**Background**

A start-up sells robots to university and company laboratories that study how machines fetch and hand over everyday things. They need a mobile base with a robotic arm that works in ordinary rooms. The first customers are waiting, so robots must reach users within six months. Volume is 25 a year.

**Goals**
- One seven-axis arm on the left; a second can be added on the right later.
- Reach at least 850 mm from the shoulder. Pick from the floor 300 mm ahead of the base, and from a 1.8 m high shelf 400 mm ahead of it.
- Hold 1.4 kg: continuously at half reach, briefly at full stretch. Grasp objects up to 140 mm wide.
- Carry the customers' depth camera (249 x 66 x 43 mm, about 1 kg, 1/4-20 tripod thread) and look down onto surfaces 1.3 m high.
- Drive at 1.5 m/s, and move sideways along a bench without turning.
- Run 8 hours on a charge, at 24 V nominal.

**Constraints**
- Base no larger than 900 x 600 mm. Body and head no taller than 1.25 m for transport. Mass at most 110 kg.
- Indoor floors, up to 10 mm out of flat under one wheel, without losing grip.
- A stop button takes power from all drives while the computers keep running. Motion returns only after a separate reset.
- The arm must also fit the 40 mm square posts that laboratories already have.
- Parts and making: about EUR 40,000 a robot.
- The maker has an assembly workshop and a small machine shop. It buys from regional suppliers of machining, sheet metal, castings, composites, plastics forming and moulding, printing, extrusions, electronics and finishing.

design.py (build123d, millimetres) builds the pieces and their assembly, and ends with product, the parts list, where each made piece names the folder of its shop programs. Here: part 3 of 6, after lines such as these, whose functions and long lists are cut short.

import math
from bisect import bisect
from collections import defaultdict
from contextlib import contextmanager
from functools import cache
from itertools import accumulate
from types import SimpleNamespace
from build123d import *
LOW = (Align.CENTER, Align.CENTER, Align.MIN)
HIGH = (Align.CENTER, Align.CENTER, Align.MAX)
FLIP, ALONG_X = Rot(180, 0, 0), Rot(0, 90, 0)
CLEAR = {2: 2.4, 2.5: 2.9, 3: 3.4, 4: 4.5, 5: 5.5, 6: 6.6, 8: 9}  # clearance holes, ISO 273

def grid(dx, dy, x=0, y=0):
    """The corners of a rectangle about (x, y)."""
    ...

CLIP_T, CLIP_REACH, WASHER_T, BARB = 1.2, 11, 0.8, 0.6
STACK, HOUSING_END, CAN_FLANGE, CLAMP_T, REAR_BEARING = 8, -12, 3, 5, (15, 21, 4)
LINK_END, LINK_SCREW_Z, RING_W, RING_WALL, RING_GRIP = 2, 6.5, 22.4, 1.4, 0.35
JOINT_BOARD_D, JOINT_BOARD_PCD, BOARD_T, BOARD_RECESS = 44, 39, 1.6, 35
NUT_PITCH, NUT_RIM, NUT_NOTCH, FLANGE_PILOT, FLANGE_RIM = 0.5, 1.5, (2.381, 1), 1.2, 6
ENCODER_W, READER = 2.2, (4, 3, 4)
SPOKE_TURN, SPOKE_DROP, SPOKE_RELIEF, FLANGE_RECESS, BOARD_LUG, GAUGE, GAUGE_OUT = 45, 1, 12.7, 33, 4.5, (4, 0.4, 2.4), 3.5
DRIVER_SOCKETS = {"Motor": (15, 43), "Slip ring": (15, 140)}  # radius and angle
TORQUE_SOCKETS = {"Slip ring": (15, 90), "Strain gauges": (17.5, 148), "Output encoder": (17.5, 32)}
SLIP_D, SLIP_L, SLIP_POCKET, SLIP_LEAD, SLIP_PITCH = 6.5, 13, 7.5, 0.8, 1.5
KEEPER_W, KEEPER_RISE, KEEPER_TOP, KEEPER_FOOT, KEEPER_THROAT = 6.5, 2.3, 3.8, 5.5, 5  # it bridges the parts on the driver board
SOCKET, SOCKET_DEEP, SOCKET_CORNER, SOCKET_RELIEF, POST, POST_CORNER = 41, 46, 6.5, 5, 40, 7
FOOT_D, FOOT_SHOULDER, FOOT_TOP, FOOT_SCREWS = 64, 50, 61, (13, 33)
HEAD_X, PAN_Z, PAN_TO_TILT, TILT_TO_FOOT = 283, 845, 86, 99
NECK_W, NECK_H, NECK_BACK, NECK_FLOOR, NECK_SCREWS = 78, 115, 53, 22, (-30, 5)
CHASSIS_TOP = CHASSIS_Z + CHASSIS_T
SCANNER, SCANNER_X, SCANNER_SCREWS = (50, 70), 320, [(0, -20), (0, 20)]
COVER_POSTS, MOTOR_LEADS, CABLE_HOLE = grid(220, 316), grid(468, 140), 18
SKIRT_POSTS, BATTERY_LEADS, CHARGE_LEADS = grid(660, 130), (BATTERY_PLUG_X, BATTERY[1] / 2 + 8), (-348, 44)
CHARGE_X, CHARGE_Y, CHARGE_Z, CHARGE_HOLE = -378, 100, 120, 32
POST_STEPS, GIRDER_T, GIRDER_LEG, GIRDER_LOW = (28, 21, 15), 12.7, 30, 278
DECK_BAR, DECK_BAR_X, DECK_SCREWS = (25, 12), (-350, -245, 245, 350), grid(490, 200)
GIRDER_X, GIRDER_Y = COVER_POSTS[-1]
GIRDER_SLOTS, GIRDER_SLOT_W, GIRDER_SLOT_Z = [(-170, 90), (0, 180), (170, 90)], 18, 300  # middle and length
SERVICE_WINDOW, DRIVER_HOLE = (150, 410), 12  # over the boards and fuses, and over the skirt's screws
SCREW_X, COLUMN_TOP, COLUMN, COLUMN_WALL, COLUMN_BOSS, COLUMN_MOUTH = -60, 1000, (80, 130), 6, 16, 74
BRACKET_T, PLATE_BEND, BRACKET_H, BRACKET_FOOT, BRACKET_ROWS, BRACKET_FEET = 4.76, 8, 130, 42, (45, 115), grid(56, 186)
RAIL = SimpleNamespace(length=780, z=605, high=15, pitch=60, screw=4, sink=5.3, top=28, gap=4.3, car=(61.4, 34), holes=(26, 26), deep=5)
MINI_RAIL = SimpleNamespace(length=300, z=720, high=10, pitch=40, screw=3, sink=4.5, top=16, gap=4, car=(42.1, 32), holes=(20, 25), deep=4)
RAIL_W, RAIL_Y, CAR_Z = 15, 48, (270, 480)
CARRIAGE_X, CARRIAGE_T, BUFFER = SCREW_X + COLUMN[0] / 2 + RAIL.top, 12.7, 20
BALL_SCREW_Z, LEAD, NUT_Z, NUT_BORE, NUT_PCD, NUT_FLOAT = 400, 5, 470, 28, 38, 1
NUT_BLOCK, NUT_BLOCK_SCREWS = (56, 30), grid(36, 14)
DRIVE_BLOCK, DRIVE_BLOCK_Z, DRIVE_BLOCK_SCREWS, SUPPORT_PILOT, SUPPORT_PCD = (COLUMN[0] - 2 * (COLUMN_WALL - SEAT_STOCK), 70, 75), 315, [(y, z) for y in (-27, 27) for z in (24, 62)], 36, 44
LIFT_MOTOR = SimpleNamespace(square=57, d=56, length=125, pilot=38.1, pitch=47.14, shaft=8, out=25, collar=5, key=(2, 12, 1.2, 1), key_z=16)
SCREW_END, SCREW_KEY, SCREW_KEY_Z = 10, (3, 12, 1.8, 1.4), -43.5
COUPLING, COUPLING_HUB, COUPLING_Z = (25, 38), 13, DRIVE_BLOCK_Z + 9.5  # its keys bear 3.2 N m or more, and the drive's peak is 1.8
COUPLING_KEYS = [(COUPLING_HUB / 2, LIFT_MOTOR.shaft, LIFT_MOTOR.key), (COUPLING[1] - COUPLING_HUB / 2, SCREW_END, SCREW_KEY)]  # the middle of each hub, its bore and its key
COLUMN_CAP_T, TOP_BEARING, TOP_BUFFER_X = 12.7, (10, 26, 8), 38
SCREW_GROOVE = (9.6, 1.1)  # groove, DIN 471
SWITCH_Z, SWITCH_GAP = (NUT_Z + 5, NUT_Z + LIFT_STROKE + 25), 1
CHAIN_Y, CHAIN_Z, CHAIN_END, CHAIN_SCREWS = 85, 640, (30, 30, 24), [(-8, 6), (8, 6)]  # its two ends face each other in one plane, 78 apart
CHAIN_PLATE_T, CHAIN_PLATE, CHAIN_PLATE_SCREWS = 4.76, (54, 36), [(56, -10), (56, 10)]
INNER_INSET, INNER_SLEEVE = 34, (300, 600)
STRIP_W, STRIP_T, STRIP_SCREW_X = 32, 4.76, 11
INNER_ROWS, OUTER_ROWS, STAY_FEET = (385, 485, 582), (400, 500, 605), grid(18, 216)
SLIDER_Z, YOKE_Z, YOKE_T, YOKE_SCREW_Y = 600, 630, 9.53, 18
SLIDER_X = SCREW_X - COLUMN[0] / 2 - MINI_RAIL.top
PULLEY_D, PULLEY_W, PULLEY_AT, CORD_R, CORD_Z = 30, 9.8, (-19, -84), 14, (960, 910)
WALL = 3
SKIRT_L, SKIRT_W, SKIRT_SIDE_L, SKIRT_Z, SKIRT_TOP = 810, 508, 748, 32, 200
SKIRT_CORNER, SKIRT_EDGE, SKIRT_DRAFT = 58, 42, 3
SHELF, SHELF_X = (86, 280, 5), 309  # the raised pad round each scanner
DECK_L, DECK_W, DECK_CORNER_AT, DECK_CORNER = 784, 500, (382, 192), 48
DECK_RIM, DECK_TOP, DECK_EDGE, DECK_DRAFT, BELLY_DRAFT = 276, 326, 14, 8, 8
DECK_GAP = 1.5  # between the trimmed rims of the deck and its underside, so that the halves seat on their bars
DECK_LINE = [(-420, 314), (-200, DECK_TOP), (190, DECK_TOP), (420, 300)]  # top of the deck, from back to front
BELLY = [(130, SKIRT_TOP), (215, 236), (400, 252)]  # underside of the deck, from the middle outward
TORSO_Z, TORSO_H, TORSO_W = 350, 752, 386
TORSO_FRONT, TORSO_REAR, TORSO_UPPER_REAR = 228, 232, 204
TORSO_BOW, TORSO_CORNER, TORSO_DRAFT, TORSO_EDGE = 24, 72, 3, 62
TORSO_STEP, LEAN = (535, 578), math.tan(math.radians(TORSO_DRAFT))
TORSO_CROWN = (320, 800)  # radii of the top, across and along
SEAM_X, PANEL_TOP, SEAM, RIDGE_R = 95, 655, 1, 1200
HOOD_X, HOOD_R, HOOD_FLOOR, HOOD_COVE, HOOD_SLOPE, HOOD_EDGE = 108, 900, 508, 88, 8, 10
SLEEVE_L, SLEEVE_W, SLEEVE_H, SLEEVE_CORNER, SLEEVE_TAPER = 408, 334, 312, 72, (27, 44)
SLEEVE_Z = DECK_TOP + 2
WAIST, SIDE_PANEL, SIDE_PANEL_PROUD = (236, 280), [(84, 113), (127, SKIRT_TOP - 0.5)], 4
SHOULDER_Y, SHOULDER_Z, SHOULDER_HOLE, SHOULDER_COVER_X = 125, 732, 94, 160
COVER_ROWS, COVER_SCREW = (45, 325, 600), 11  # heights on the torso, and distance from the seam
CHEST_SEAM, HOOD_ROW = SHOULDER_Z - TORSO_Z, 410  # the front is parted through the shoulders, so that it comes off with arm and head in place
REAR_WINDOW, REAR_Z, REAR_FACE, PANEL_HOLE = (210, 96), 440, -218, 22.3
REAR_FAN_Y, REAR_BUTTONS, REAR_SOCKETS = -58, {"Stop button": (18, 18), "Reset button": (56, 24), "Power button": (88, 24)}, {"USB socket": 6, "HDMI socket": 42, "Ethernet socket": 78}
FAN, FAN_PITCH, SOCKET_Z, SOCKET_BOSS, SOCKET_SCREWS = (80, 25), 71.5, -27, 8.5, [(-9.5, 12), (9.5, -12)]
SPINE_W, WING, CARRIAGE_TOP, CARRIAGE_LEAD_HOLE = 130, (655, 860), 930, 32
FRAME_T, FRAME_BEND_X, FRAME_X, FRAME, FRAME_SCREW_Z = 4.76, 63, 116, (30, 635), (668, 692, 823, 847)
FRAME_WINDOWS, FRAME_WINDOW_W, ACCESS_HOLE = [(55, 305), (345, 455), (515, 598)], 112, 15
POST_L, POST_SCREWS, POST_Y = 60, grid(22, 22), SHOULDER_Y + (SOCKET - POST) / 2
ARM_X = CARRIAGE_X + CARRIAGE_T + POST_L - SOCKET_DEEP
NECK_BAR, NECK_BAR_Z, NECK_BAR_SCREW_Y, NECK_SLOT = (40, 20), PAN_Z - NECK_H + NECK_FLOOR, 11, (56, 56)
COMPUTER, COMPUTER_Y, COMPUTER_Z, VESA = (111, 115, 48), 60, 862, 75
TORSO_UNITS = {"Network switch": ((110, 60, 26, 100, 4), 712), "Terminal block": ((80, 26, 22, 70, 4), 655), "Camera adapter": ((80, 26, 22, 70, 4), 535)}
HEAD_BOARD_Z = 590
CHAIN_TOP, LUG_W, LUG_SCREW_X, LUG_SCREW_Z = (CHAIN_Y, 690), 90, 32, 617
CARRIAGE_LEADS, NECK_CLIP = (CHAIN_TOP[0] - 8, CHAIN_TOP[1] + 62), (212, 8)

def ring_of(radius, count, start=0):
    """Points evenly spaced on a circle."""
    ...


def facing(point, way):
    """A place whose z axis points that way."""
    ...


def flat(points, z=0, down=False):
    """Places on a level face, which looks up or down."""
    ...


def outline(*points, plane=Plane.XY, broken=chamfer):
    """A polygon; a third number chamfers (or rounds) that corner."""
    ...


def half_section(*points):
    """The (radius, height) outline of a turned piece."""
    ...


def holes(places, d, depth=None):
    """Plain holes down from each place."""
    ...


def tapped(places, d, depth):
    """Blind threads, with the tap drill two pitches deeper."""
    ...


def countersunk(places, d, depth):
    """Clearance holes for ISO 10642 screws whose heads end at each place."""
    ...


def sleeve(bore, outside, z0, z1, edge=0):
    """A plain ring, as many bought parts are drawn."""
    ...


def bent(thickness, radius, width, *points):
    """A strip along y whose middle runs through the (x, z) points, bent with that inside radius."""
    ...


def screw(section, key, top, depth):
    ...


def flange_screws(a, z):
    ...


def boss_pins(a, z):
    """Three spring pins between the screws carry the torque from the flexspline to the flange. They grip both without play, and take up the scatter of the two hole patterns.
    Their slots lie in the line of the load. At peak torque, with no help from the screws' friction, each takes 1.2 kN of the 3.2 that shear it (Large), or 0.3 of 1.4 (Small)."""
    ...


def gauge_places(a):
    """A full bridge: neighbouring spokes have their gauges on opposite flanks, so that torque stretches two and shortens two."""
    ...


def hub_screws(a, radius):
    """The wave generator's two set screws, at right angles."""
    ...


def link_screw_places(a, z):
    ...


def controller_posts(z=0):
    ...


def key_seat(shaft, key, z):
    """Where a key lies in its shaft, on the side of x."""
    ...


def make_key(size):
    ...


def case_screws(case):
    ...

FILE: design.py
def make_nut_block():
    """z = 0 lies on the ball nut's flange. The nut floats in it, and is tightened last, with the lift at its lowest."""
    (wide, high), front = NUT_BLOCK, CARRIAGE_X - SCREW_X
    with BuildPart() as block:
        extrude(outline((-26, -wide / 2, 8), (front, -wide / 2), (front, wide / 2), (-26, wide / 2, 8)), high)
        Hole((NUT_BORE + NUT_FLOAT) / 2)
        chamfer(block.faces().sort_by(Axis.Z)[0].inner_wires().edges(), 0.5)
        tapped(flat(ring_of(NUT_PCD / 2, 4, 45), down=True), 5, 11)
        tapped([facing((front, y, high / 2 + z), (1, 0, 0)) for y, z in NUT_BLOCK_SCREWS], 6, 13.5)
    return block.part


def make_ball_screw():
    """z = 0 is the shoulder on the fixed bearing."""
    top = COLUMN_TOP - BALL_SCREW_Z
    groove = [(r, top + TOP_BEARING[2] + dz) for r, dz in ((5, 0), (SCREW_GROOVE[0] / 2, 0), (SCREW_GROOVE[0] / 2, SCREW_GROOVE[1]), (5, SCREW_GROOVE[1]))]
    with BuildPart() as spindle:
        revolve(half_section((0, -51), (SCREW_END / 2, -51, 0.5), (SCREW_END / 2, -36), (6, -36), (6, 0), (8, 0), (8, top), (5, top), *groove, (5, top + 11, 0.5), (0, top + 11)), Axis.Z)
        add(key_seat(SCREW_END, SCREW_KEY, SCREW_KEY_Z) * make_key(SCREW_KEY), mode=Mode.SUBTRACT)
    return spindle.part


def make_ball_nut():
    with BuildPart() as nut:
        Cylinder(24, 10, align=HIGH)
        Box(50, 40, 10, align=HIGH, mode=Mode.INTERSECT)
        add(sleeve(0, NUT_BORE, -1, 40, 0.5))
        Hole(8)
        holes(flat(ring_of(NUT_PCD / 2, 4, 45) + ring_of(NUT_PCD / 2, 2)), CLEAR[5], 10)
    return nut.part


def make_support_housing():
    """Flanged unit with a pair of angular contact bearings; z = 0 is the flange's seat."""
    with BuildPart() as housing:
        Box(44, 44, 10, align=LOW)
        chamfer(housing.edges().filter_by(Axis.Z), 3)
        Cylinder(SUPPORT_PILOT / 2, 11.5, align=HIGH)
        Hole(9.1)
        holes(flat(ring_of(SUPPORT_PCD / 2, 4, 45), 10), CLEAR[4], 10)
    return housing.part


def make_support_ring():
    return sleeve(12, 18, -12, 10, 0.3)


def make_hexagon_nut(d, flats, high):
    with BuildPart() as nut:
        with BuildSketch():
            RegularPolygon(flats / 2, 6, major_radius=False)
            Circle(d / 2, mode=Mode.SUBTRACT)
        extrude(amount=high)
    return nut.part


def coupling_screws():
    return [Pos(COUPLING[0] / 2, 0, z) * ALONG_X for z, *_ in COUPLING_KEYS]


def make_coupling():
    """Two keyed hubs, whose jaws still drive if the spider between them fails; a set screw bears on each key."""
    r, length = COUPLING[0] / 2, COUPLING[1]
    with BuildPart() as coupling:
        revolve(half_section((LIFT_MOTOR.shaft / 2, 0, 0.3), (r, 0, 0.5), (r, COUPLING_HUB), (r - 0.5, COUPLING_HUB), (r - 0.5, length - COUPLING_HUB), (r, length - COUPLING_HUB), (r, length, 0.5),
                             (SCREW_END / 2, length, 0.3), (SCREW_END / 2, length / 2), (LIFT_MOTOR.shaft / 2, length / 2)), Axis.Z)
        for z, bore, (width, _, _, keyway) in COUPLING_KEYS:
            with Locations((0, 0, z)):
                Box(bore / 2 + keyway, width, COUPLING_HUB + 2, align=(Align.MIN, Align.CENTER, Align.CENTER), mode=Mode.SUBTRACT)
        holes(coupling_screws(), 4, r)
    return coupling.part


def make_limit_switch():
    """Senses the nut block without touching it; z = 0 is the outside of the wall that it is screwed into."""
    with BuildPart() as switch:
        Cylinder(4, COLUMN[1] / 2 - NUT_BLOCK[0] / 2 - SWITCH_GAP, align=HIGH)
        add(make_hexagon_nut(6, 13, 4))
        Cylinder(4, 12, align=LOW)
    return switch.part


def make_chain_end():
    """The cable chain leaves it along -x; z = 0 lies on what holds it."""
    with BuildPart() as end:
        Box(*CHAIN_END[:2], 3, align=LOW)
        with Locations((0, 0, 3)):
            Box(*CHAIN_END, align=LOW)
            Box(CHAIN_END[0], CHAIN_END[1] - 4, CHAIN_END[2], align=LOW, mode=Mode.SUBTRACT)
        holes(flat(CHAIN_SCREWS, 3), CLEAR[4])
    return end.part


def chain_foot():
    """The chain's fixed end, seen from its plate."""
    return Pos(CHAIN_Y, 0, 0) * FLIP * Rot(0, 0, 90)


def make_chain_plate():
    """z = 0 lies on the column's back; x is the robot's y, and y points down."""
    with BuildPart() as plate:
        with BuildSketch():
            with Locations((CHAIN_Y + (CHAIN_END[1] - CHAIN_PLATE[0]) / 2, 0)):
                RectangleRounded(*CHAIN_PLATE, 4)
        extrude(amount=CHAIN_PLATE_T)
        countersunk(flat(CHAIN_PLATE_SCREWS, CHAIN_PLATE_T), 4, CHAIN_PLATE_T)
        holes([chain_foot() * p for p in flat(CHAIN_SCREWS)], 4)
    return plate.part


def strip_y(inset):
    """Where the outer face of a strip lies inside a sleeve."""
    return side_y(SLEEVE_W, inset + WALL, STRIP_W / 2)


def strip_screws(rows):
    """The screws of both sleeve halves, seen from a strip's outer face; y is the height."""
    rise = side_y(SLEEVE_W, 0, STRIP_SCREW_X) - strip_y(0)
    return [facing((s * STRIP_SCREW_X, z, rise), (s * LEAN, 0, 1)) for s in (-1, 1) for z in rows]


def make_sleeve_stay():
    """Stands on the chassis and joins the halves of the inner sleeve; origin under its outer face."""
    t = STRIP_T
    with BuildPart() as stay:
        add(bent(t, PLATE_BEND, STRIP_W, (-t / 2, INNER_ROWS[-1] + 10 - CHASSIS_TOP), (-t / 2, t / 2), (-32, t / 2)))
        holes([Location(Plane.YZ) * p for p in strip_screws([z - CHASSIS_TOP for z in INNER_ROWS])], 4, 2 * t)
        holes(flat([(y - strip_y(INNER_INSET), x) for x, y in STAY_FEET if y > 0], t), CLEAR[5], t)
    return stay.part


def make_sleeve_strip():
    """Joins the halves of the outer sleeve; origin on its outer face at the yoke, y points up."""
    with BuildPart() as strip:
        extrude(outline(*[(s * STRIP_W / 2, z, 3) for s, z in ((-1, 8), (-1, OUTER_ROWS[0] - YOKE_Z - 10), (1, OUTER_ROWS[0] - YOKE_Z - 10), (1, 8))], broken=fillet), -STRIP_T)
        holes(strip_screws([z - YOKE_Z for z in OUTER_ROWS]), 4)
        countersunk(flat([(s * STRIP_SCREW_X, 0) for s in (-1, 1)]), 4, STRIP_T)
    return strip.part


def make_sleeve_yoke():
    back, tip, half, (_, pulley) = SLIDER_X - STRIP_T, strip_y(0) - STRIP_T, STRIP_W / 2, PULLEY_AT
    outside = [(back - 30, 110, 20), (back + 15, 148, 20), (-half - 20, 148, 10), (-half, tip), (half, tip), (half, 120, 4)]
    with BuildPart() as yoke:
        extrude(outline(*[(x, -y, *r) for x, y, *r in outside[::-1]], *outside, (back + 20, 120, 10), (back, 90, 10), (back, -90, 10), (back + 20, -120, 10),
                        (-55, -120, 6), (-35, pulley, 3), (-5, pulley, 3), broken=fillet), YOKE_T / 2, both=True)
        tapped([facing((x * STRIP_SCREW_X, y * tip, 0), (0, y, 0)) for x, y in grid(2, 2)], 4, 8.5)
        tapped([facing((back, s * YOKE_SCREW_Y, 0), (1, 0, 0)) for s in (-1, 1)] + [facing((*PULLEY_AT, 0), (0, 1, 0))], 5, 12.5)
    return yoke.part


def make_yoke_plate():
    """Lies on the small carriage; x points up."""
    rise = YOKE_Z - SLIDER_Z
    with BuildPart() as plate:
        extrude(outline((-17, -19, 4), (rise + 7, -27, 4), (rise + 7, 27, 4), (-17, 19, 4), broken=fillet), STRIP_T)
        holes(flat(grid(*MINI_RAIL.holes)), CLEAR[3])
        holes(flat([(rise, s * YOKE_SCREW_Y) for s in (-1, 1)]), CLEAR[5])
    return plate.part


def make_pulley():
    r, w = PULLEY_D / 2, PULLEY_W / 2
    with BuildPart() as pulley:
        revolve(half_section((3.05, -w), (r, -w, 0.5), (r, -1.5), (CORD_R - 1, -1.5), (CORD_R - 1, 1.5), (r, 1.5), (r, w, 0.5), (3.05, w)), Axis.Z)
    return pulley.part


def make_shoulder_screw(length):
    """z = 0 is the shoulder, with the M5 thread below it."""
    return screw([(0, -9.5), (2.5, -9.5), (2.5, 0), (3, 0), (3, length), (5, length), (5, length + 4.5), (0, length + 4.5)], 3, length + 4.5, 2.5)


def bowed_plan(length, width, corner_at, corner, inset):
    """Outline with bowed ends, and sides that are bowed or straight."""
    x, y = corner_at
    with BuildSketch() as plan:
        with BuildLine():
            for s in (1, -1):
                ThreePointArc((s * x, -s * y), (s * length / 2, 0), (s * x, s * y))
                if y < width / 2:
                    ThreePointArc((s * x, s * y), (0, s * width / 2), (-s * x, s * y))
                else:
                    Line((s * x, s * y), (-s * x, s * y))
        make_face()
        fillet(plan.vertices(), corner)
        if inset:
            offset(amount=-inset)
    return plan.sketch.face()


def border(faces):
    """The edges round a patch of faces."""
    edges = [e for f in faces for e in f.edges()]
    return [e for e in edges if edges.count(e) == 1]


def drafted(plan, z0, z1, draft):
    """The plan raised from z0 to z1, its sides leaning in."""
    return Solid.extrude_taper(Pos(0, 0, z0) * plan, (0, 0, z1 - z0), draft) if z1 > z0 else mirror(drafted(plan, -z0, -z1, draft), Plane.XY, mode=Mode.PRIVATE)


def shelf_plan(more):
    with BuildSketch() as plan:
        RectangleRounded(SHELF[0] + 2 * more, SHELF[1] + 2 * more, 25 + more)
    return plan.sketch.face()


@cache
def skirt_body(inset, below=0):
    grow = below * math.tan(math.radians(SKIRT_DRAFT))
    plan = bowed_plan(SKIRT_L, SKIRT_W, (SKIRT_SIDE_L / 2, SKIRT_W / 2), SKIRT_CORNER, inset - grow)
    with BuildPart() as solid:
        add(drafted(plan, SKIRT_Z - below, SKIRT_TOP - inset, SKIRT_DRAFT))
        fillet(solid.faces().sort_by(Axis.Z)[-1].edges(), SKIRT_EDGE - inset)
        for x in (-SHELF_X, SHELF_X):  # its sides lean at 45 degrees
            loft([Pos(x, 0, SKIRT_TOP + SHELF[2] - inset - deep) * shelf_plan(deep - inset * (math.sqrt(2) - 1)) for deep in (2 * SHELF[2], 0)], ruled=True)
    return solid.part


def deck_profile(inset):
    """What lies under the deck's top, seen from the side."""
    with BuildSketch(Plane.XZ) as side:
        Polygon((DECK_LINE[0][0], 0), (DECK_LINE[-1][0], 0), *DECK_LINE[::-1], align=None)
        fillet(side.vertices().group_by(Axis.Y)[-1], 600)
        if inset:
            offset(amount=-inset)
    return side.sketch


@cache
def deck_body(inset, below=0):
    grow = below * math.tan(math.radians(DECK_DRAFT))
    plan = bowed_plan(DECK_L, DECK_W, DECK_CORNER_AT, DECK_CORNER, inset - grow)
    with BuildPart() as solid:
        add(drafted(plan, DECK_RIM - below, DECK_TOP + 10, DECK_DRAFT))
        extrude(deck_profile(inset), DECK_W, both=True, mode=Mode.INTERSECT)
        fillet(border([f for f in solid.faces() if f.normal_at().Z > 0.7]), DECK_EDGE - inset)
    return solid.part


@cache
def belly_body(inset, above=0):
    grow = above * math.tan(math.radians(BELLY_DRAFT))
    plan = bowed_plan(DECK_L, DECK_W, DECK_CORNER_AT, DECK_CORNER, inset - grow)
    with BuildPart() as solid:
        add(drafted(plan, DECK_RIM + above, SKIRT_TOP - 10, BELLY_DRAFT))
        with BuildSketch(Plane.XZ) as side:
            Polygon(*BELLY, (BELLY[-1][0], 400), (-BELLY[-1][0], 400), *[(-x, z) for x, z in BELLY[::-1]], align=None)
            fillet(side.vertices().filter_by(lambda v: abs(v.X) < BELLY[-1][0] - 1), 40)
            if inset:
                offset(amount=-inset)
        extrude(amount=DECK_W, both=True, mode=Mode.INTERSECT)
        fillet(border([f for f in solid.faces() if f.normal_at().Z < -0.7]), DECK_EDGE - inset)
    return solid.part


def torso_plan(front, rear, width, corner, inset, ridge=RIDGE_R):
    """Bowed front and back; the sides lean in from a rounded ridge at x = 0, for draft."""
    side = lambda x: width / 2 - abs(x) * LEAN
    f, r = front - TORSO_BOW, TORSO_BOW - rear
    with BuildSketch() as plan:
        with BuildLine():
            ThreePointArc((f, -side(f)), (front, 0), (f, side(f)))
            Polyline((f, side(f)), (0, width / 2), (r, side(r)))
            ThreePointArc((r, side(r)), (-rear, 0), (r, -side(r)))
            Polyline((r, -side(r)), (0, -width / 2), (f, -side(f)))
        make_face()
        fillet(plan.vertices().filter_by(lambda v: abs(v.X) > 1), corner)
        if ridge:
            fillet(plan.vertices().filter_by(lambda v: abs(v.X) < 1), ridge)
        if inset:
            offset(amount=-inset)
    return plan.sketch.face()


@cache
def torso_body(inset, below=0):
    lower, upper = (torso_plan(TORSO_FRONT, rear, TORSO_W, TORSO_CORNER, inset) for rear in (TORSO_REAR, TORSO_UPPER_REAR))
    z0, z1 = (z - 0.3 * inset for z in TORSO_STEP)
    across, along = TORSO_CROWN
    with BuildPart() as top:
        extrude(Pos(0, 0, z1) * upper, TORSO_H, dir=(0, 0, 1))
        with BuildSketch(Plane.YZ):
            with Locations(Location((0, TORSO_H - across), -90)):
                Circle(across - inset)
        crown = revolve(axis=Axis((0, 0, TORSO_H - along), (0, 1, 0)), revolution_arc=90, mode=Mode.PRIVATE)
        add(crown.rotate(Axis((0, 0, TORSO_H - along), (0, 1, 0)), -45), mode=Mode.INTERSECT)
        fillet([e for e in top.edges() if e.bounding_box().min.Z > z1 + 1 and abs(e.center().X) + abs(e.center().Y) > 100], TORSO_EDGE - inset)
    with BuildPart() as solid:
        extrude(Pos(0, 0, -below) * lower, z0 + below, dir=(0, 0, 1))
        loft([Pos(0, 0, z0) * lower, Pos(0, 0, z1) * upper], ruled=True)
        add(top.part)
    return solid.part


@cache
def hooded_body(inset, below=0):
    """The torso with the hollow that gives the head room."""
    axis_x, fall = HOOD_X + HOOD_R, 300 * math.tan(math.radians(HOOD_SLOPE))
    with BuildPart() as hollow:
        with BuildSketch(Plane.XZ) as side:
            Polygon((HOOD_X, 900), (HOOD_X, HOOD_FLOOR), (HOOD_X + 300, HOOD_FLOOR - fall), (HOOD_X + 300, 900), align=None)
            fillet(side.vertices().sort_by_distance((HOOD_X, HOOD_FLOOR))[0], HOOD_COVE)
            if inset:
                offset(amount=inset)
        revolve(axis=Axis((axis_x, 0, 0), (0, 0, 1)), revolution_arc=60)
    tool = hollow.part.rotate(Axis((axis_x, 0, 0), (0, 0, 1)), -30)
    with BuildPart() as solid:
        add(torso_body(inset, below))
        add(tool, mode=Mode.SUBTRACT)
        fillet(border([f for f in solid.faces() if tool.shell().distance_to(f.position_at(0.5, 0.5)) < 1e-3]), HOOD_EDGE - inset)
    return solid.part

def sleeve_plan(inset):
    """The halves meet at the ridge."""
    return torso_plan(SLEEVE_L / 2, SLEEVE_L / 2, SLEEVE_W, SLEEVE_CORNER, inset, ridge=0)


@cache
def sleeve_body(inset, beyond=0):
    (step, rise), lean = SLEEVE_TAPER, 1 + beyond / SLEEVE_TAPER[1]
    knee = rise + inset * math.tan(math.atan2(step, rise) / 2)
    with BuildPart() as solid:
        loft([Pos(0, 0, -beyond) * sleeve_plan(step * lean + inset * math.hypot(1, step / rise)), Pos(0, 0, knee) * sleeve_plan(inset)], ruled=True)
        extrude(Pos(0, 0, knee) * sleeve_plan(inset), SLEEVE_H + beyond - knee, dir=(0, 0, 1))
    return solid.part


def side_y(width, inset, x):
    """How far the side of the torso or a sleeve lies from the middle, at x."""
    return width / 2 - abs(x) * LEAN - inset * math.hypot(1, LEAN)


def cover_screws(xs, sides=(-1, 1), rows=COVER_ROWS):
    return [facing((x, s * side_y(TORSO_W, 0, x), z), (math.copysign(LEAN, x), s, 0)) for x in xs for s in sides for z in rows]


def sleeve_screws(inset, rows):
    return [facing((STRIP_SCREW_X, s * side_y(SLEEVE_W, inset, STRIP_SCREW_X), z), (LEAN, s, 0)) for s in (-1, 1) for z in rows]


def keep(x=(-999, 999), y=(-999, 999), z=(-999, 999)):
    """Trims what is being built to these bounds."""
    with Locations((x[0], y[0], z[0])):
        Box(x[1] - x[0], y[1] - y[0], z[1] - z[0], align=Align.MIN, mode=Mode.INTERSECT)


def waist_opening():
    with BuildSketch(Plane.XY.offset(SKIRT_TOP - 1)) as opening:
        Rectangle(*WAIST)
        Rectangle(*SERVICE_WINDOW)
        fillet(opening.vertices(), 12)
    return opening.sketch


def skirt_openings():
    """The middle one lies round the posts, and lets them out when a half is drawn off."""
    slot = POST_STEPS[1] + 1
    with BuildSketch(Plane.XY.offset(SKIRT_TOP - 20)) as openings:
        Rectangle(2 * GIRDER_X + slot, 2 * GIRDER_Y + slot)
        Rectangle(*SERVICE_WINDOW)
        fillet(openings.vertices(), slot / 2)
        with Locations((-SCANNER_X, 0), (SCANNER_X, 0)):
            RectangleRounded(SCANNER[0] + 4, SCANNER[0] + 4, 5)
    return openings.sketch


def make_skirt_half(side):
    """Draws off sideways once its two screws are out, and lays open the battery and its plug."""
    with BuildPart() as skirt:
        add(skirt_body(0))
        add(skirt_body(WALL, 10), mode=Mode.SUBTRACT)
        keep(y=sorted((side * SEAM / 2, side * SKIRT_W)))
        extrude(skirt_openings(), 30, mode=Mode.SUBTRACT)
        holes(flat(SKIRT_POSTS, SKIRT_TOP + SHELF[2]), CLEAR[6], WALL)
        holes([facing((-SKIRT_L / 2, CHARGE_Y + 1, CHARGE_Z), (-1, 0.1, 0.05))], CHARGE_HOLE, 20)  # square to the bowed wall
    return skirt.part


def make_skirt_panel():
    (low, bottom), (high, top) = SIDE_PANEL
    face = lambda z: SKIRT_W / 2 + SIDE_PANEL_PROUD - (z - SKIRT_Z) * math.tan(math.radians(SKIRT_DRAFT))
    plane = Plane((0, face(0), 0), x_dir=(-1, 0, 0), z_dir=(0, 1, math.tan(math.radians(SKIRT_DRAFT))))
    with BuildPart() as panel:
        with BuildSketch(plane):
            add(outline((-low, bottom, 12), (low, bottom, 12), (high, top, 5), (-high, top, 5), broken=fillet))
        extrude(amount=-28)
        fillet(panel.faces().sort_by(Axis.Y)[-1].edges(), 2.5)
        keep(z=(0, top))
        with BuildSketch(plane.offset(-2.5)):
            add(outline((8 - low, bottom + 10, 6), (low - 8, bottom + 10, 6), (high - 12, top - 4, 3), (12 - high, top - 4, 3), broken=fillet))
        extrude(amount=-21, mode=Mode.SUBTRACT)
        add(skirt_body(0), mode=Mode.SUBTRACT)
    return panel.part


def make_belly():
    with BuildPart() as belly:
        add(belly_body(0))
        add(belly_body(WALL, 10), mode=Mode.SUBTRACT)
        keep(z=(0, DECK_RIM + SEAM / 2 - DECK_GAP))
        extrude(waist_opening(), 20, mode=Mode.SUBTRACT)
        holes(flat(COVER_POSTS, SKIRT_TOP + WALL), POST_STEPS[2] + 0.5, WALL)
        holes(flat(SKIRT_POSTS, BELLY[-1][1]), DRIVER_HOLE, 15)
    return belly.part


def deck_opening():
    return Pos(0, 0, DECK_RIM) * sleeve_plan(INNER_INSET - 1.5)


def on_deck(x, y, below=0):
    """A place on the deck's front or rear slope, or that far under it."""
    (x0, z0), (x1, z1) = DECK_LINE[2:] if x > 0 else DECK_LINE[:2]
    slope = (z1 - z0) / (x1 - x0)
    return Pos(x, y, z0 + slope * (x - x0)) * Rot(0, -math.degrees(math.atan(slope)), 0) * Pos(0, 0, -below)


def make_deck_post():
    """z = 0 lies on the chassis; the skirt lies on the first step, and the deck's underside on the second."""
    (foot, slot, head), high, bore = (d / 2 for d in POST_STEPS), SKIRT_TOP - CHASSIS_TOP, CLEAR[6] / 2
    with BuildPart() as post:
        revolve(half_section((bore, 0), (foot, 0, 0.5), (foot, high - WALL), (slot, high - WALL), (slot, high), (head, high), (head, high + WALL + 0.3, 0.3), (bore, high + WALL + 0.3)), Axis.Z)
    return post.part


def make_deck_girder():
    end, foot, leg = DECK_BAR_X[-1] + 11, SKIRT_TOP + WALL + 0.3, GIRDER_LEG / 2
    half = [(GIRDER_X - leg - 8, GIRDER_LOW, 15), (GIRDER_X - leg, foot), (GIRDER_X + leg, foot), (GIRDER_X + leg + 8, GIRDER_LOW, 15), (end, GIRDER_LOW, 3), (end, DECK_TOP)]
    with BuildPart() as girder:
        extrude(outline(*half, *[(-x, *rest) for x, *rest in half[::-1]], plane=Plane.XZ, broken=fillet), GIRDER_T / 2, both=True)
        extrude(deck_profile(WALL), GIRDER_T, both=True, mode=Mode.INTERSECT)
        with BuildSketch(Plane.XZ):
            for x, length in GIRDER_SLOTS:
                with Locations((x, GIRDER_SLOT_Z)):
                    SlotOverall(length, GIRDER_SLOT_W)
        extrude(amount=GIRDER_T, both=True, mode=Mode.SUBTRACT)
        seats = [on_deck(x, 0, WALL + DECK_BAR[1]) for x in DECK_BAR_X]
        with Locations(*seats):
            Box(DECK_BAR[0] + 1, GIRDER_T, 2 * DECK_BAR[1], align=LOW, mode=Mode.SUBTRACT)
        tapped(seats, 4, 9.5)
        tapped(flat([(-GIRDER_X, 0), (GIRDER_X, 0)], foot, down=True), 6, 16)
    return girder.part


def make_deck_bar():
    """z = 0 lies under the deck."""
    with BuildPart() as bar:
        Box(DECK_BAR[0], 2 * GIRDER_Y + GIRDER_T, DECK_BAR[1], align=HIGH)
        countersunk(flat([(0, -GIRDER_Y), (0, GIRDER_Y)]), 4, DECK_BAR[1])
        holes(flat([(0, y) for _, y in DECK_SCREWS[:2]]), 4)
    return bar.part


def make_deck_half(side):
    """Its screws stand clear of the torso at any height; drawn off sideways, it lays open the boards, the fuses and the skirt's screws."""
    with BuildPart() as deck:
        add(deck_body(0))
        add(deck_body(WALL, 10), mode=Mode.SUBTRACT)
        keep(y=sorted((side * SEAM / 2, side * DECK_W)), z=(DECK_RIM + SEAM / 2, DECK_TOP + 1))
        extrude(deck_opening(), DECK_TOP, dir=(0, 0, 1), mode=Mode.SUBTRACT)
        countersunk([on_deck(x, y) for x, y in DECK_SCREWS if y * side > 0], 4, WALL)
    return deck.part


def inner_sleeve_body(inset, beyond=0):
    return Solid.extrude(Pos(0, 0, INNER_SLEEVE[0] - beyond) * sleeve_plan(INNER_INSET + inset), (0, 0, INNER_SLEEVE[1] - INNER_SLEEVE[0] + 2 * beyond))


def make_inner_sleeve_half():
    with BuildPart() as half:
        add(inner_sleeve_body(0))
        add(inner_sleeve_body(WALL, 10), mode=Mode.SUBTRACT)
        keep(x=(SEAM / 2, SLEEVE_L))
        holes(sleeve_screws(INNER_INSET, INNER_ROWS), CLEAR[4], WALL + 1)
    return half.part


def make_outer_sleeve_half():
    with BuildPart() as half:
        add(sleeve_body(0))
        add(sleeve_body(WALL, 10), mode=Mode.SUBTRACT)
        keep(x=(SEAM / 2, SLEEVE_L))
        holes(sleeve_screws(0, [z - SLEEVE_Z for z in OUTER_ROWS]), CLEAR[4], WALL + 1)
    return half.part


def front_openings(neck):
    """The neck's slot is open to the seam."""
    top = NECK_BAR_Z - TORSO_Z + NECK_SLOT[1] - 4
    with BuildSketch(Plane.YZ.offset(SHOULDER_COVER_X - 20)) as openings:
        with Locations(*[(s * SHOULDER_Y, CHEST_SEAM) for s in (-1, 1)]):
            Circle(SHOULDER_HOLE / 2)
        if neck:
            with Locations((0, top)):
                RectangleRounded(NECK_SLOT[0], top - CHEST_SEAM + 8, 6, align=(Align.CENTER, Align.MAX))
    return openings.sketch


def front_cover(heights, rows, neck):
    with BuildPart() as shell:
        add(hooded_body(0))
        keep(x=(SEAM_X + SEAM / 2, TORSO_FRONT + 1), z=heights)
        add(hooded_body(WALL, 10), mode=Mode.SUBTRACT)
        extrude(front_openings(neck), 100, mode=Mode.SUBTRACT)
        holes(cover_screws([SEAM_X + COVER_SCREW], rows=rows), CLEAR[4], WALL + 1)
    return shell.part


def make_front_shell():
    """Drops clear of the shoulders and draws off forward; it lays open the arm's plugs, the terminal block and the switch."""
    return front_cover((-1, CHEST_SEAM - SEAM / 2), COVER_ROWS[:-1], neck=False)


def make_hood_shell():
    """Lifts off upward, behind the neck; it lays open the computers."""
    return front_cover((CHEST_SEAM + SEAM / 2, TORSO_H + 1), (HOOD_ROW, COVER_ROWS[-1]), neck=True)


def rear_window():
    with BuildSketch(Plane.YZ.offset(REAR_FACE + 10)) as window:
        with Locations((0, REAR_Z)):
            RectangleRounded(*REAR_WINDOW, 8)
    return window.sketch


def make_rear_shell():
    with BuildPart() as shell:
        add(torso_body(0))
        keep(x=(-TORSO_REAR - 1, -SEAM_X - SEAM / 2))
        add(torso_body(WALL, 10), mode=Mode.SUBTRACT)
        extrude(rear_window(), -40, mode=Mode.SUBTRACT)
        holes(cover_screws([-SEAM_X - COVER_SCREW]), CLEAR[4], WALL + 1)
    return shell.part


def make_side_panel():
    with BuildPart() as panel:
        add(torso_body(0))
        keep(x=(SEAM / 2 - SEAM_X, SEAM_X - SEAM / 2), y=(0, TORSO_W), z=(0, PANEL_TOP - SEAM / 2))
        add(torso_body(WALL, 10), mode=Mode.SUBTRACT)
        holes(cover_screws([COVER_SCREW - SEAM_X, SEAM_X - COVER_SCREW], [1]), CLEAR[4], WALL + 1)
    return panel.part


def make_top_cap():
    with BuildPart() as cap:
        add(torso_body(0))
        keep(x=(SEAM / 2 - SEAM_X, SEAM_X - SEAM / 2), z=(PANEL_TOP + SEAM / 2, TORSO_H + 1))
        add(torso_body(WALL, 10), mode=Mode.SUBTRACT)
    return cap.part


def frame_y():
    """The inner face of a side frame."""
    return side_y(TORSO_W, WALL, FRAME_BEND_X) - FRAME_T


def lug_screws():
    return [facing((s * LUG_SCREW_X, frame_y(), LUG_SCREW_Z), (0, 1, 0)) for s in (-1, 1)]


def make_cap_lug():
    """Bonded into the top cap, it hangs down behind a side frame."""
    y = frame_y()
    with BuildPart() as lug:
        extrude(outline((y - 9, LUG_SCREW_Z - 10), (y, LUG_SCREW_Z - 10), (y, PANEL_TOP - 6), (y + 8, PANEL_TOP + 4), (y + 8, PANEL_TOP + 22), (y - 9, PANEL_TOP + 22), plane=Plane.YZ), LUG_W / 2, both=True)
        add(torso_body(WALL, 10), mode=Mode.INTERSECT)
        holes(lug_screws(), 5, 9)
    return lug.part


def on_rear(y, z):
    return Pos(REAR_FACE, y, REAR_Z + z) * Location(Plane((0, 0, 0), x_dir=(0, -1, 0), z_dir=(-1, 0, 0)))


def make_rear_panel():
    wide, high = REAR_WINDOW
    with BuildPart() as panel:
        with BuildSketch(on_rear(0, 0) * Pos(0, 0, -WALL)):
            RectangleRounded(wide + 16, high + 16, 14)
        extrude(amount=20)
        add(torso_body(WALL, 10), mode=Mode.INTERSECT)
        with BuildSketch(on_rear(0, 0)):
            RectangleRounded(wide, high, 8)
        extrude(amount=20, mode=Mode.SUBTRACT)
        with BuildSketch(on_rear(REAR_FAN_Y, 0)):  # grille
            with GridLocations(1, 8, 1, 9):
                Rectangle(FAN[0], 5)
            Circle(FAN[0] / 2 - 2, mode=Mode.INTERSECT)
        extrude(amount=-WALL, mode=Mode.SUBTRACT)
        holes([on_rear(REAR_FAN_Y + y, z) for y, z in grid(FAN_PITCH, FAN_PITCH)], CLEAR[4], WALL)
        holes([on_rear(*at) for at in REAR_BUTTONS.values()], PANEL_HOLE, WALL)
        screws = [on_rear(y, SOCKET_Z) * p for y in REAR_SOCKETS.values() for p in flat(SOCKET_SCREWS)]
        with Locations(*screws):
            Cylinder(3.5, SOCKET_BOSS, align=HIGH)
        holes([on_rear(y, SOCKET_Z) for y in REAR_SOCKETS.values()], 24, SOCKET_BOSS)
        holes(screws, 2.3, SOCKET_BOSS)
    return panel.part


def make_fan():
    side, deep = FAN
    with BuildPart() as fan:
        with BuildSketch():
            RectangleRounded(side, side, 4)
            Circle(side / 2 - 1.8, mode=Mode.SUBTRACT)
            Circle(17.5)
        extrude(amount=deep)
        with PolarLocations(0, 2, angular_range=180):
            Box(side, 4, 3, align=LOW)
        with Locations((0, 0, deep / 2 + 1)), PolarLocations(26.5, 7):
            Box(20, 20, 1.2, rotation=(40, 0, 0))
        holes(flat(grid(FAN_PITCH, FAN_PITCH)), 4)
    return fan.part


def make_panel_fitting(*front):
    """A button or socket for a 22 mm hole: its (radius, height) outline stands on the panel."""
    with BuildPart() as fitting:
        revolve(half_section((0, -40), (10, -40), (10, -13), (11, -13), (11, 0), *front), Axis.Z)
    return fitting.part


def make_push_button():
    return make_panel_fitting((12.5, 0), (12.5, 3, 1), (9, 3), (9, 2), (0, 2))


def make_panel_socket(*mouth):
    """D-size feed-through socket."""
    with BuildPart() as socket:
        with BuildSketch():
            RectangleRounded(26, 31, 3.5)
        extrude(amount=2)
        Cylinder(11.8, 24, align=HIGH)
        with Locations((0, 0, 2)):
            Box(*mouth, 10, align=HIGH, mode=Mode.SUBTRACT)
        holes(flat(SOCKET_SCREWS, 2), 3.1, 2)
    return socket.part


def chain_top():
    return Pos(*CHAIN_TOP, 0) * FLIP * Rot(0, 0, -90)


def torso_units():
    return [(name, case, Pos(0, z, CARRIAGE_T) * Rot(0, 0, -90)) for name, (case, z) in TORSO_UNITS.items()]


def carriage_holes():
    """The screws that pass through the carriage plate, by what they hold."""
    return SimpleNamespace(
        cars=[p for z in CAR_Z for s in (-1, 1) for p in grid(*RAIL.holes, s * RAIL_Y, z)],
        nut=[(y, NUT_Z + NUT_BLOCK[1] / 2 + z) for y, z in NUT_BLOCK_SCREWS],
        posts=[(s * POST_Y + y, SHOULDER_Z + z) for s in (-1, 1) for y, z in POST_SCREWS],
        neck=[(s * NECK_BAR_SCREW_Y, NECK_BAR_Z + NECK_BAR[1] / 2) for s in (-1, 1)],
        computers=[p for s in (-1, 1) for p in grid(VESA, VESA, s * COMPUTER_Y, COMPUTER_Z)])


def make_carriage_plate():
    """The torso's backbone: x is the robot's y, and y the height."""
    half, edge, bottom, at = SPINE_W / 2, frame_y(), CHASSIS_TOP + BUFFER, carriage_holes()
    side = [(20, bottom, 5), (half + 3, CAR_Z[0] - 28, 10), (half + 3, WING[0] - 40, 20), (half + 40, WING[0], 20), (edge, WING[0]), (edge, WING[1]), (110, CARRIAGE_TOP, 15)]
    with BuildPart() as plate:
        with BuildSketch():
            add(outline(*side, *[(-y, *rest) for y, *rest in side[::-1]], broken=fillet))
            for y, z, wide, high in [(0, 375, 70, 140), *[(s * y, z, w, h) for s in (-1, 1) for y, z, w, h in ((COMPUTER_Y, COMPUTER_Z, 50, 90), (136, 800, 46, 56))]]:
                with Locations((y, z)):
                    RectangleRounded(wide, high, 15, mode=Mode.SUBTRACT)
            with Locations(CARRIAGE_LEADS):
                Circle(CARRIAGE_LEAD_HOLE / 2, mode=Mode.SUBTRACT)
        extrude(amount=CARRIAGE_T)
        holes(flat(at.cars + at.computers), CLEAR[4])
        holes(flat(at.nut + at.posts + at.neck), CLEAR[6])
        holes([place * p for _, case, place in torso_units() for p in case_screws(case)] + [chain_top() * p for p in flat(CHAIN_SCREWS)], 4)
        holes(flat([(PULLEY_AT[1] + PULLEY_W / 2, CORD_Z[1])]), 5)
        tapped([Pos(0, HEAD_BOARD_Z, CARRIAGE_T) * p for p in controller_posts()], 3, 7)
        tapped([facing((s * edge, z, CARRIAGE_T / 2), (s, 0, 0)) for s in (-1, 1) for z in FRAME_SCREW_Z], 6, 12.5)
    return plate.part


def frame_screws(x):
    return [facing((x, frame_y() + FRAME_T, z - TORSO_Z), (0, 1, 0)) for z in FRAME_SCREW_Z]


def make_side_frame():
    """The covers are screwed to it; it is bent to their lean, and fits either side."""
    mid, fall = frame_y() + FRAME_T / 2, (FRAME_X - FRAME_BEND_X) * LEAN
    strip = bent(FRAME_T, PLATE_BEND, FRAME[1] - FRAME[0], (-FRAME_X, mid - fall), (-FRAME_BEND_X, mid), (FRAME_BEND_X, mid), (FRAME_X, mid - fall))
    with BuildPart() as frame:
        add(Pos(0, 0, sum(FRAME) / 2) * Rot(-90, 0, 0) * strip)
        with BuildSketch(Plane.XZ):
            for z0, z1 in FRAME_WINDOWS:
                with Locations((0, (z0 + z1) / 2)):
                    RectangleRounded(FRAME_WINDOW_W, z1 - z0, 8)
        extrude(amount=-TORSO_W, mode=Mode.SUBTRACT)
        holes(cover_screws([s * SEAM_X + d for s in (-1, 1) for d in (-COVER_SCREW, COVER_SCREW)], [1]), 4, WALL + FRAME_T + 1)
        holes(cover_screws([s * (SEAM_X + COVER_SCREW) for s in (-1, 1)], [1], [HOOD_ROW]), 4, WALL + FRAME_T + 1)
        holes([facing((s * (ARM_X + FOOT_SCREWS[-1]), mid + FRAME_T, SHOULDER_Z - TORSO_Z), (0, 1, 0)) for s in (-1, 1)], ACCESS_HOLE, 2 * FRAME_T)
        countersunk([p for s in (-1, 1) for p in frame_screws(s * (CARRIAGE_X + CARRIAGE_T / 2))], 6, FRAME_T)
        countersunk([p * Pos(0, 0, FRAME_T) for p in lug_screws()], 4, FRAME_T)
    return frame.part


def post_screws(y):
    return [facing((0, y, POST_L - SOCKET_DEEP + z), (0, 1, 0)) for z in FOOT_SCREWS]


def make_arm_post():
    with BuildPart() as post:
        with BuildSketch():
            RectangleRounded(POST, POST, POST_CORNER)
        extrude(amount=POST_L)
        tapped(flat(POST_SCREWS, down=True), 6, 13.5)
        tapped(post_screws(POST / 2), 8, 18)
    return post.part


def make_shoulder_cover():
    """Shuts the opening of an arm that isn't fitted; its stem is screwed to the post."""
    x, r, start = SHOULDER_COVER_X, SHOULDER_HOLE / 2 - 1, ARM_X + 3
    centre = Pos(0, -SHOULDER_Y, SHOULDER_Z - TORSO_Z)
    with BuildPart() as cover:
        add(centre * ALONG_X * sleeve(0, 2 * r, x - WALL, TORSO_FRONT))
        add(torso_body(1), mode=Mode.INTERSECT)
        add(centre * ALONG_X * sleeve(0, 2 * (r - 2), x, TORSO_FRONT), mode=Mode.SUBTRACT)
        face = SHOULDER_Y - POST_Y - POST / 2
        with Locations(centre * Pos(start, face, 0)):
            Box(x - start - 1, 8, 36, align=(Align.MIN, Align.MAX, Align.CENTER))
        holes([centre * facing((ARM_X + z, face, 0), (0, 1, 0)) for z in FOOT_SCREWS], CLEAR[8], 8)
    return cover.part


def make_neck_bar():
    """Origin under its end at the carriage plate."""
    start = CARRIAGE_X + CARRIAGE_T
    with BuildPart() as bar:
        Box(HEAD_X + NECK_SCREWS[-1] + 12 - start, *NECK_BAR, align=(Align.MIN, Align.CENTER, Align.MIN))
        tapped([facing((0, s * NECK_BAR_SCREW_Y, NECK_BAR[1] / 2), (-1, 0, 0)) for s in (-1, 1)], 6, 13.5)
        holes(flat([(HEAD_X + x - start, 0) for x in NECK_SCREWS]), 6)
        tapped(flat([(NECK_CLIP[0] - start, NECK_CLIP[1] - CLIP_REACH)], NECK_BAR[1]), 4, 9)
    return bar.part


def make_computer():
    with BuildPart() as computer:
        with BuildSketch():
            RectangleRounded(*COMPUTER[:2], 10)
        extrude(amount=COMPUTER[2])
        with Locations((0, -COMPUTER[1] / 2, 18)), GridLocations(22, 1, 4, 1):  # sockets
            Box(15, 16, 12, mode=Mode.SUBTRACT)
        holes(flat(grid(VESA, VESA), down=True), 4, 8)
    return computer.part


# Where each copy stands, what it moves with, and in which order it goes in
UP, DOWN, FORE, BACK, LEFT, RIGHT = (0, 0, 1), (0, 0, -1), (1, 0, 0), (-1, 0, 0), (0, 1, 0), (0, -1, 0)
places, bodies, benches = defaultdict(list), defaultdict(list, base=[]), [[]]
joins, joints, couples, loops, springs, stops, drives, cables, wheels, tools = ([] for _ in range(10))


def point(place, *at):
    return [round(v, 4) for v in (place * Pos(*at or (0, 0, 0))).position]


def toward(place, way=UP):
    return [round(v, 6) for v in ((place * Pos(*way)).position - place.position).normalized()]


def put(piece, on, place):
    places[piece].append(place)
    bodies[on].append(f"{piece}-{len(places[piece])}")
    return bodies[on][-1]


def step(names, place, way, travel):
    """The way is given in the piece's own axes; several ways make a path."""
    if not benches[-1]:
        benches[-1].append({"put": names})
    elif isinstance(way, list):
        benches[-1].append({"put": names, "path": [[round(v * math.hypot(*leg), 4) for v in toward(place, leg)] for leg in way]})
    else:
        benches[-1].append({"put": names, "from": toward(place, way), "travel": travel})


def fit(piece, on, place, way=UP, travel=60, **held):
    """One copy; press=, glue= and so on name what it is joined to."""
    name = put(piece, on, place)
    step([name], place, way, travel)
    joins.extend([name, other, how] for how, others in held.items() for other in ([others] if isinstance(others, str) else others))
    return name


def fit_all(piece, on, where, way=UP, travel=60):
    """Copies that come from the same side go in together."""
    sides = defaultdict(list)
    for place in where:
        sides[tuple(toward(place, way))].append(place)
    names = [[put(piece, on, place) for place in side] for side in sides.values()]
    for together, side in zip(names, sides.values()):
        step(together, side[0], way, travel)
    return sum(names, [])


def screws(kind, d, length, on, place, where):
    return fit_all(f"{kind} screw M{d}x{length}" if kind != "Tapping" else f"Tapping screw {d}x{length}", on, [place * p for p in where], travel=length + 2)


def unit(place, parts, way=UP, travel=60):
    """The parts of a bought unit: (piece, body) or (piece, body, place in the unit)."""
    names = [put(piece, on, place * (more[0] if more else Location())) for piece, on, *more in parts]
    step(names, place, way, travel)
    return names


@contextmanager
def aside(name, place, way=UP, travel=80):
    """What is fitted in here is built as a group, and then goes in as one."""
    benches.append([])
    yield
    steps = benches.pop()
    benches[-1].append({"group": name, "steps": steps})
    step([f"@{name}"], place, way, travel)


def joint(name, on, place, axis=UP, kind="hinge", **more):
    """A joint moves the body of the same name."""
    joints.append({"name": name, "type": kind, "on": on, "moves": name, "at": point(place), "axis": toward(place, axis), **more})


def on_cable(on, place, at, way):
    return [on, point(place, *at), toward(place, way)]


def cable(d, *through, finish="black rubber"):
    cables.append({"d": d, "finish": finish, "through": [on_cable(*p) for p in through]})


def on_socket(on, board, radius, angle, across=0):
    """The end of a lead that comes from the middle of a round board."""
    return on, board * Rot(0, 0, angle), (radius - 1, -across, BOARD_T + 2.2), FORE


def fit_actuator(a, name, on, lower, upper, link, axis=UP, limits=None):
    """An actuator between two links: lower and upper are their seats, and link is the copy that holds the motor."""
    h, o, rotor, n = lower * FLIP, upper, f"{name} rotor", a.name
    with aside(f"{name} actuator", h, travel=70):
        housing = fit(f"{n} housing", on, h)
        fit(f"{n} seal", on, h * Pos(0, 0, 2.25), travel=25)
        ring = fit(f"{n} output ring", name, o, travel=30)
        inner, outer = unit(h, [(f"{n} output bearing inner ring", on), (f"{n} output bearing outer ring", name)], travel=20)
        joins.extend([[inner, housing, "press"], [outer, ring, "glue"]])
        nut = fit(f"{n} bearing nut", on, h, travel=10)
        fit(f"{n} encoder ring", on, h, travel=10, glue=nut)
        fit(f"{n} circular spline", on, h, DOWN, 20)
        screws("Cap", *a.spline_screw, on, h, flat(ring_of(a.spline_pcd / 2, a.ring_screws, 30), a.spline_z - a.spline_w, down=True))
        with aside(f"{name} output", o, travel=40):
            clamp = fit(f"{n} clamp ring", name, o)
            fit(f"{n} wire tube", name, o * Pos(0, 0, a.tube_z), travel=50, glue=clamp)
            cup = fit(f"{n} flexspline", name, o, travel=40)
            flange = fit(f"{n} torque flange", name, o, travel=20)
            screws("Sunk", *a.boss_screw, name, o, flat(ring_of(a.boss_pcd / 2, 6), a.spoke_z))
            pins = fit_all("Spring pin {}x{}".format(*a.pin), name, [o * p for p in boss_pins(a, a.boss_z - a.boss_t + 0.1)], travel=12)
            joins.extend([pin, piece, "press"] for pin in pins for piece in (flange, cup))
            fit("Encoder reader", name, o * Pos(a.reader_x, BOARD_LUG / 2, a.boss_z), travel=10, glue=flange)
            gauges = fit_all("Strain gauge", name, [o * flank for flank in gauge_places(a)], travel=10)
            joins.extend([gauge, flange, "glue"] for gauge in gauges)
        screws("Cap", 2, 10, name, o, flange_screws(a, a.ring_top + FLANGE_RIM))
        with aside(f"{name} rotor shaft", h, DOWN, 45):
            shaft = fit(f"{n} rotor shaft", rotor, h)
            magnets = fit(f"{n} rotor", rotor, h, travel=50, glue=shaft)
            wave = fit(f"{n} wave generator", rotor, h, travel=35)
            screws("Set", *a.set_screw, rotor, h, hub_screws(a, a.shaft / 2 + a.set_screw[1]))
            fit(f"{n} hub spacer", rotor, h * Pos(0, 0, a.spline_z), travel=25)
            # Both bearings are pressed on while the shaft is free; their outer rings then slide into their seats, with retaining compound
            nose, front = unit(o * Pos(0, 0, a.clamp_z), [(f"{n} front bearing inner ring", rotor), (f"{n} front bearing outer ring", name)], travel=10)
            tail, back = unit(h * Pos(0, 0, a.floor_z - REAR_BEARING[2]), [(f"{n} rear bearing inner ring", rotor), (f"{n} rear bearing outer ring", on)], DOWN, 10)
        with aside(f"{name} motor", h, DOWN, 35):
            can = fit(f"{n} motor can", on, h)
            fit("Lead sleeve", on, h * Pos(0, a.lead_r, a.back_z), DOWN, 12, glue=can)
            stator, *_ = unit(h, [(f"{n} stator", on), *[(f"{n} winding head", on, Pos(0, 0, z)) for z in (a.stack_z - a.coil, a.stack_z + STACK)]], travel=25)
        joins.extend([[nose, shaft, "press"], [tail, shaft, "press"], [front, clamp, "glue"], [back, can, "glue"], [stator, can, "glue"]])
        screws("Cap", 2.5, 8, on, h, flat(ring_of(a.can_pcd / 2, 4, a.can_turn), HOUSING_END - CAN_FLANGE, down=True))
        fit(f"{n} commutation magnet", rotor, h, DOWN, 10, glue=shaft)
        driver, sensor = h * Pos(0, 0, a.back_z) * Rot(0, 180, 0), o * Pos(0, 0, a.face_z)
        fit("Joint driver board", on, driver, travel=10)
        unit(h * Pos(0, 0, a.back_z - BOARD_T), [("Slip ring case", on), ("Slip ring rotor", name, h.inverse() * o)], DOWN, 25)
        fit("Slip ring keeper", on, driver * Pos(0, 0, BOARD_T), travel=10)
        screws("Sunk", 2, 10, on, driver, flat(ring_of(JOINT_BOARD_PCD / 2, 2), BOARD_T + KEEPER_TOP))
        fit("Torque board", name, sensor, travel=10)
        screws("Cap", 2, 5, name, sensor, flat(ring_of(JOINT_BOARD_PCD / 2, 2), BOARD_T))
    screws("Sunk", 3, 8, on, lower, link_screw_places(a, LINK_SCREW_Z))
    joint(name, on, h, axis, **({"range": limits} if limits else {}))
    joint(rotor, on, h, axis)
    couples.append({"follows": rotor, "drive": name, "ratio": -a.ratio, "between": [wave, cup], "unit": True})
    drives.append({"joint": name, "by": [stator, magnets], "rated": a.rated, "peak": a.peak, "speed": a.speed, "brake": False})
    radius, angle = DRIVER_SOCKETS["Motor"]
    for k, (x, y) in enumerate(ring_of(0.7, 3, 90)):
        mouth = driver * Rot(0, 0, angle) * Pos(radius, 3 - 2 * k, BOARD_T)
        cable(1.1, (on, h, (x, a.lead_r + y, a.stack_z - a.coil), DOWN), (on, h, (x, a.lead_r + y, a.back_z), DOWN), (on, driver, (5 + k, 23, BOARD_T + 1.8), FORE),
              (on, mouth, (9, 4, 1.4), RIGHT), (on, mouth, (3.5, 0, 1), BACK), finish="red plastic")
    for k, ((x, y), finish) in enumerate(zip([*ring_of(1.16 * SLIP_LEAD, 7), (0, 0)], ["red plastic"] * 3 + ["black plastic"] * 3 + ["white plastic"] * 2)):
        pole = (k - 3.5) * SLIP_PITCH
        cable(SLIP_LEAD, (name, o, (x, y, a.tube_z), UP), (name, sensor, (x, y, BOARD_T), UP), on_socket(name, sensor, *TORQUE_SOCKETS["Slip ring"], pole), finish=finish)
        across, row = (k // 2 - 1.5) * 1.2 * SLIP_LEAD, k % 2
        cable(SLIP_LEAD, (on, driver, (across, 2 - 3 * row, BOARD_T + 1.2), (0, 1, 0.4 * row)), (on, driver, (across, KEEPER_W, BOARD_T + 2.2 + row), LEFT),
              on_socket(on, driver, *DRIVER_SOCKETS["Slip ring"], pole), finish=finish)
    for socket, start in (("Output encoder", o * Pos(a.reader_x, BOARD_LUG / 2 + READER[1], a.boss_z + 2)), ("Strain gauges", o * gauge_places(a)[1] * Rot(0, 0, 180) * Pos(0, GAUGE[1], 0))):
        radius, angle = TORQUE_SOCKETS[socket]
        rim = sensor * Rot(0, 0, angle)
        cable(0.2, (name, start, (0, 0, 0), LEFT), (name, rim, (JOINT_BOARD_D / 2 + 0.5, 0, -0.5), UP), (name, rim, (JOINT_BOARD_D / 2 + 0.5, 0, BOARD_T), UP), (name, rim, (radius, 0, BOARD_T + 1.5), BACK), finish="amber plastic")
    return SimpleNamespace(a=a, name=name, on=on, lower=lower, upper=upper, link=link, driver=driver, sensor=sensor)


def close_joint(j):
    """Screws the next link to the output, and snaps the ring over the seam."""
    screws("Sunk", 3, 8, j.name, j.upper, link_screw_places(j.a, LINK_SCREW_Z))
    ring = put(f"{j.a.name} joint ring", j.on, j.lower * FLIP)
    benches[-1].append({"put": [ring], "in_place": "opened"})  # it is spread at its slit and pushed on from the side
    joins.append([ring, j.link, "clamp"])
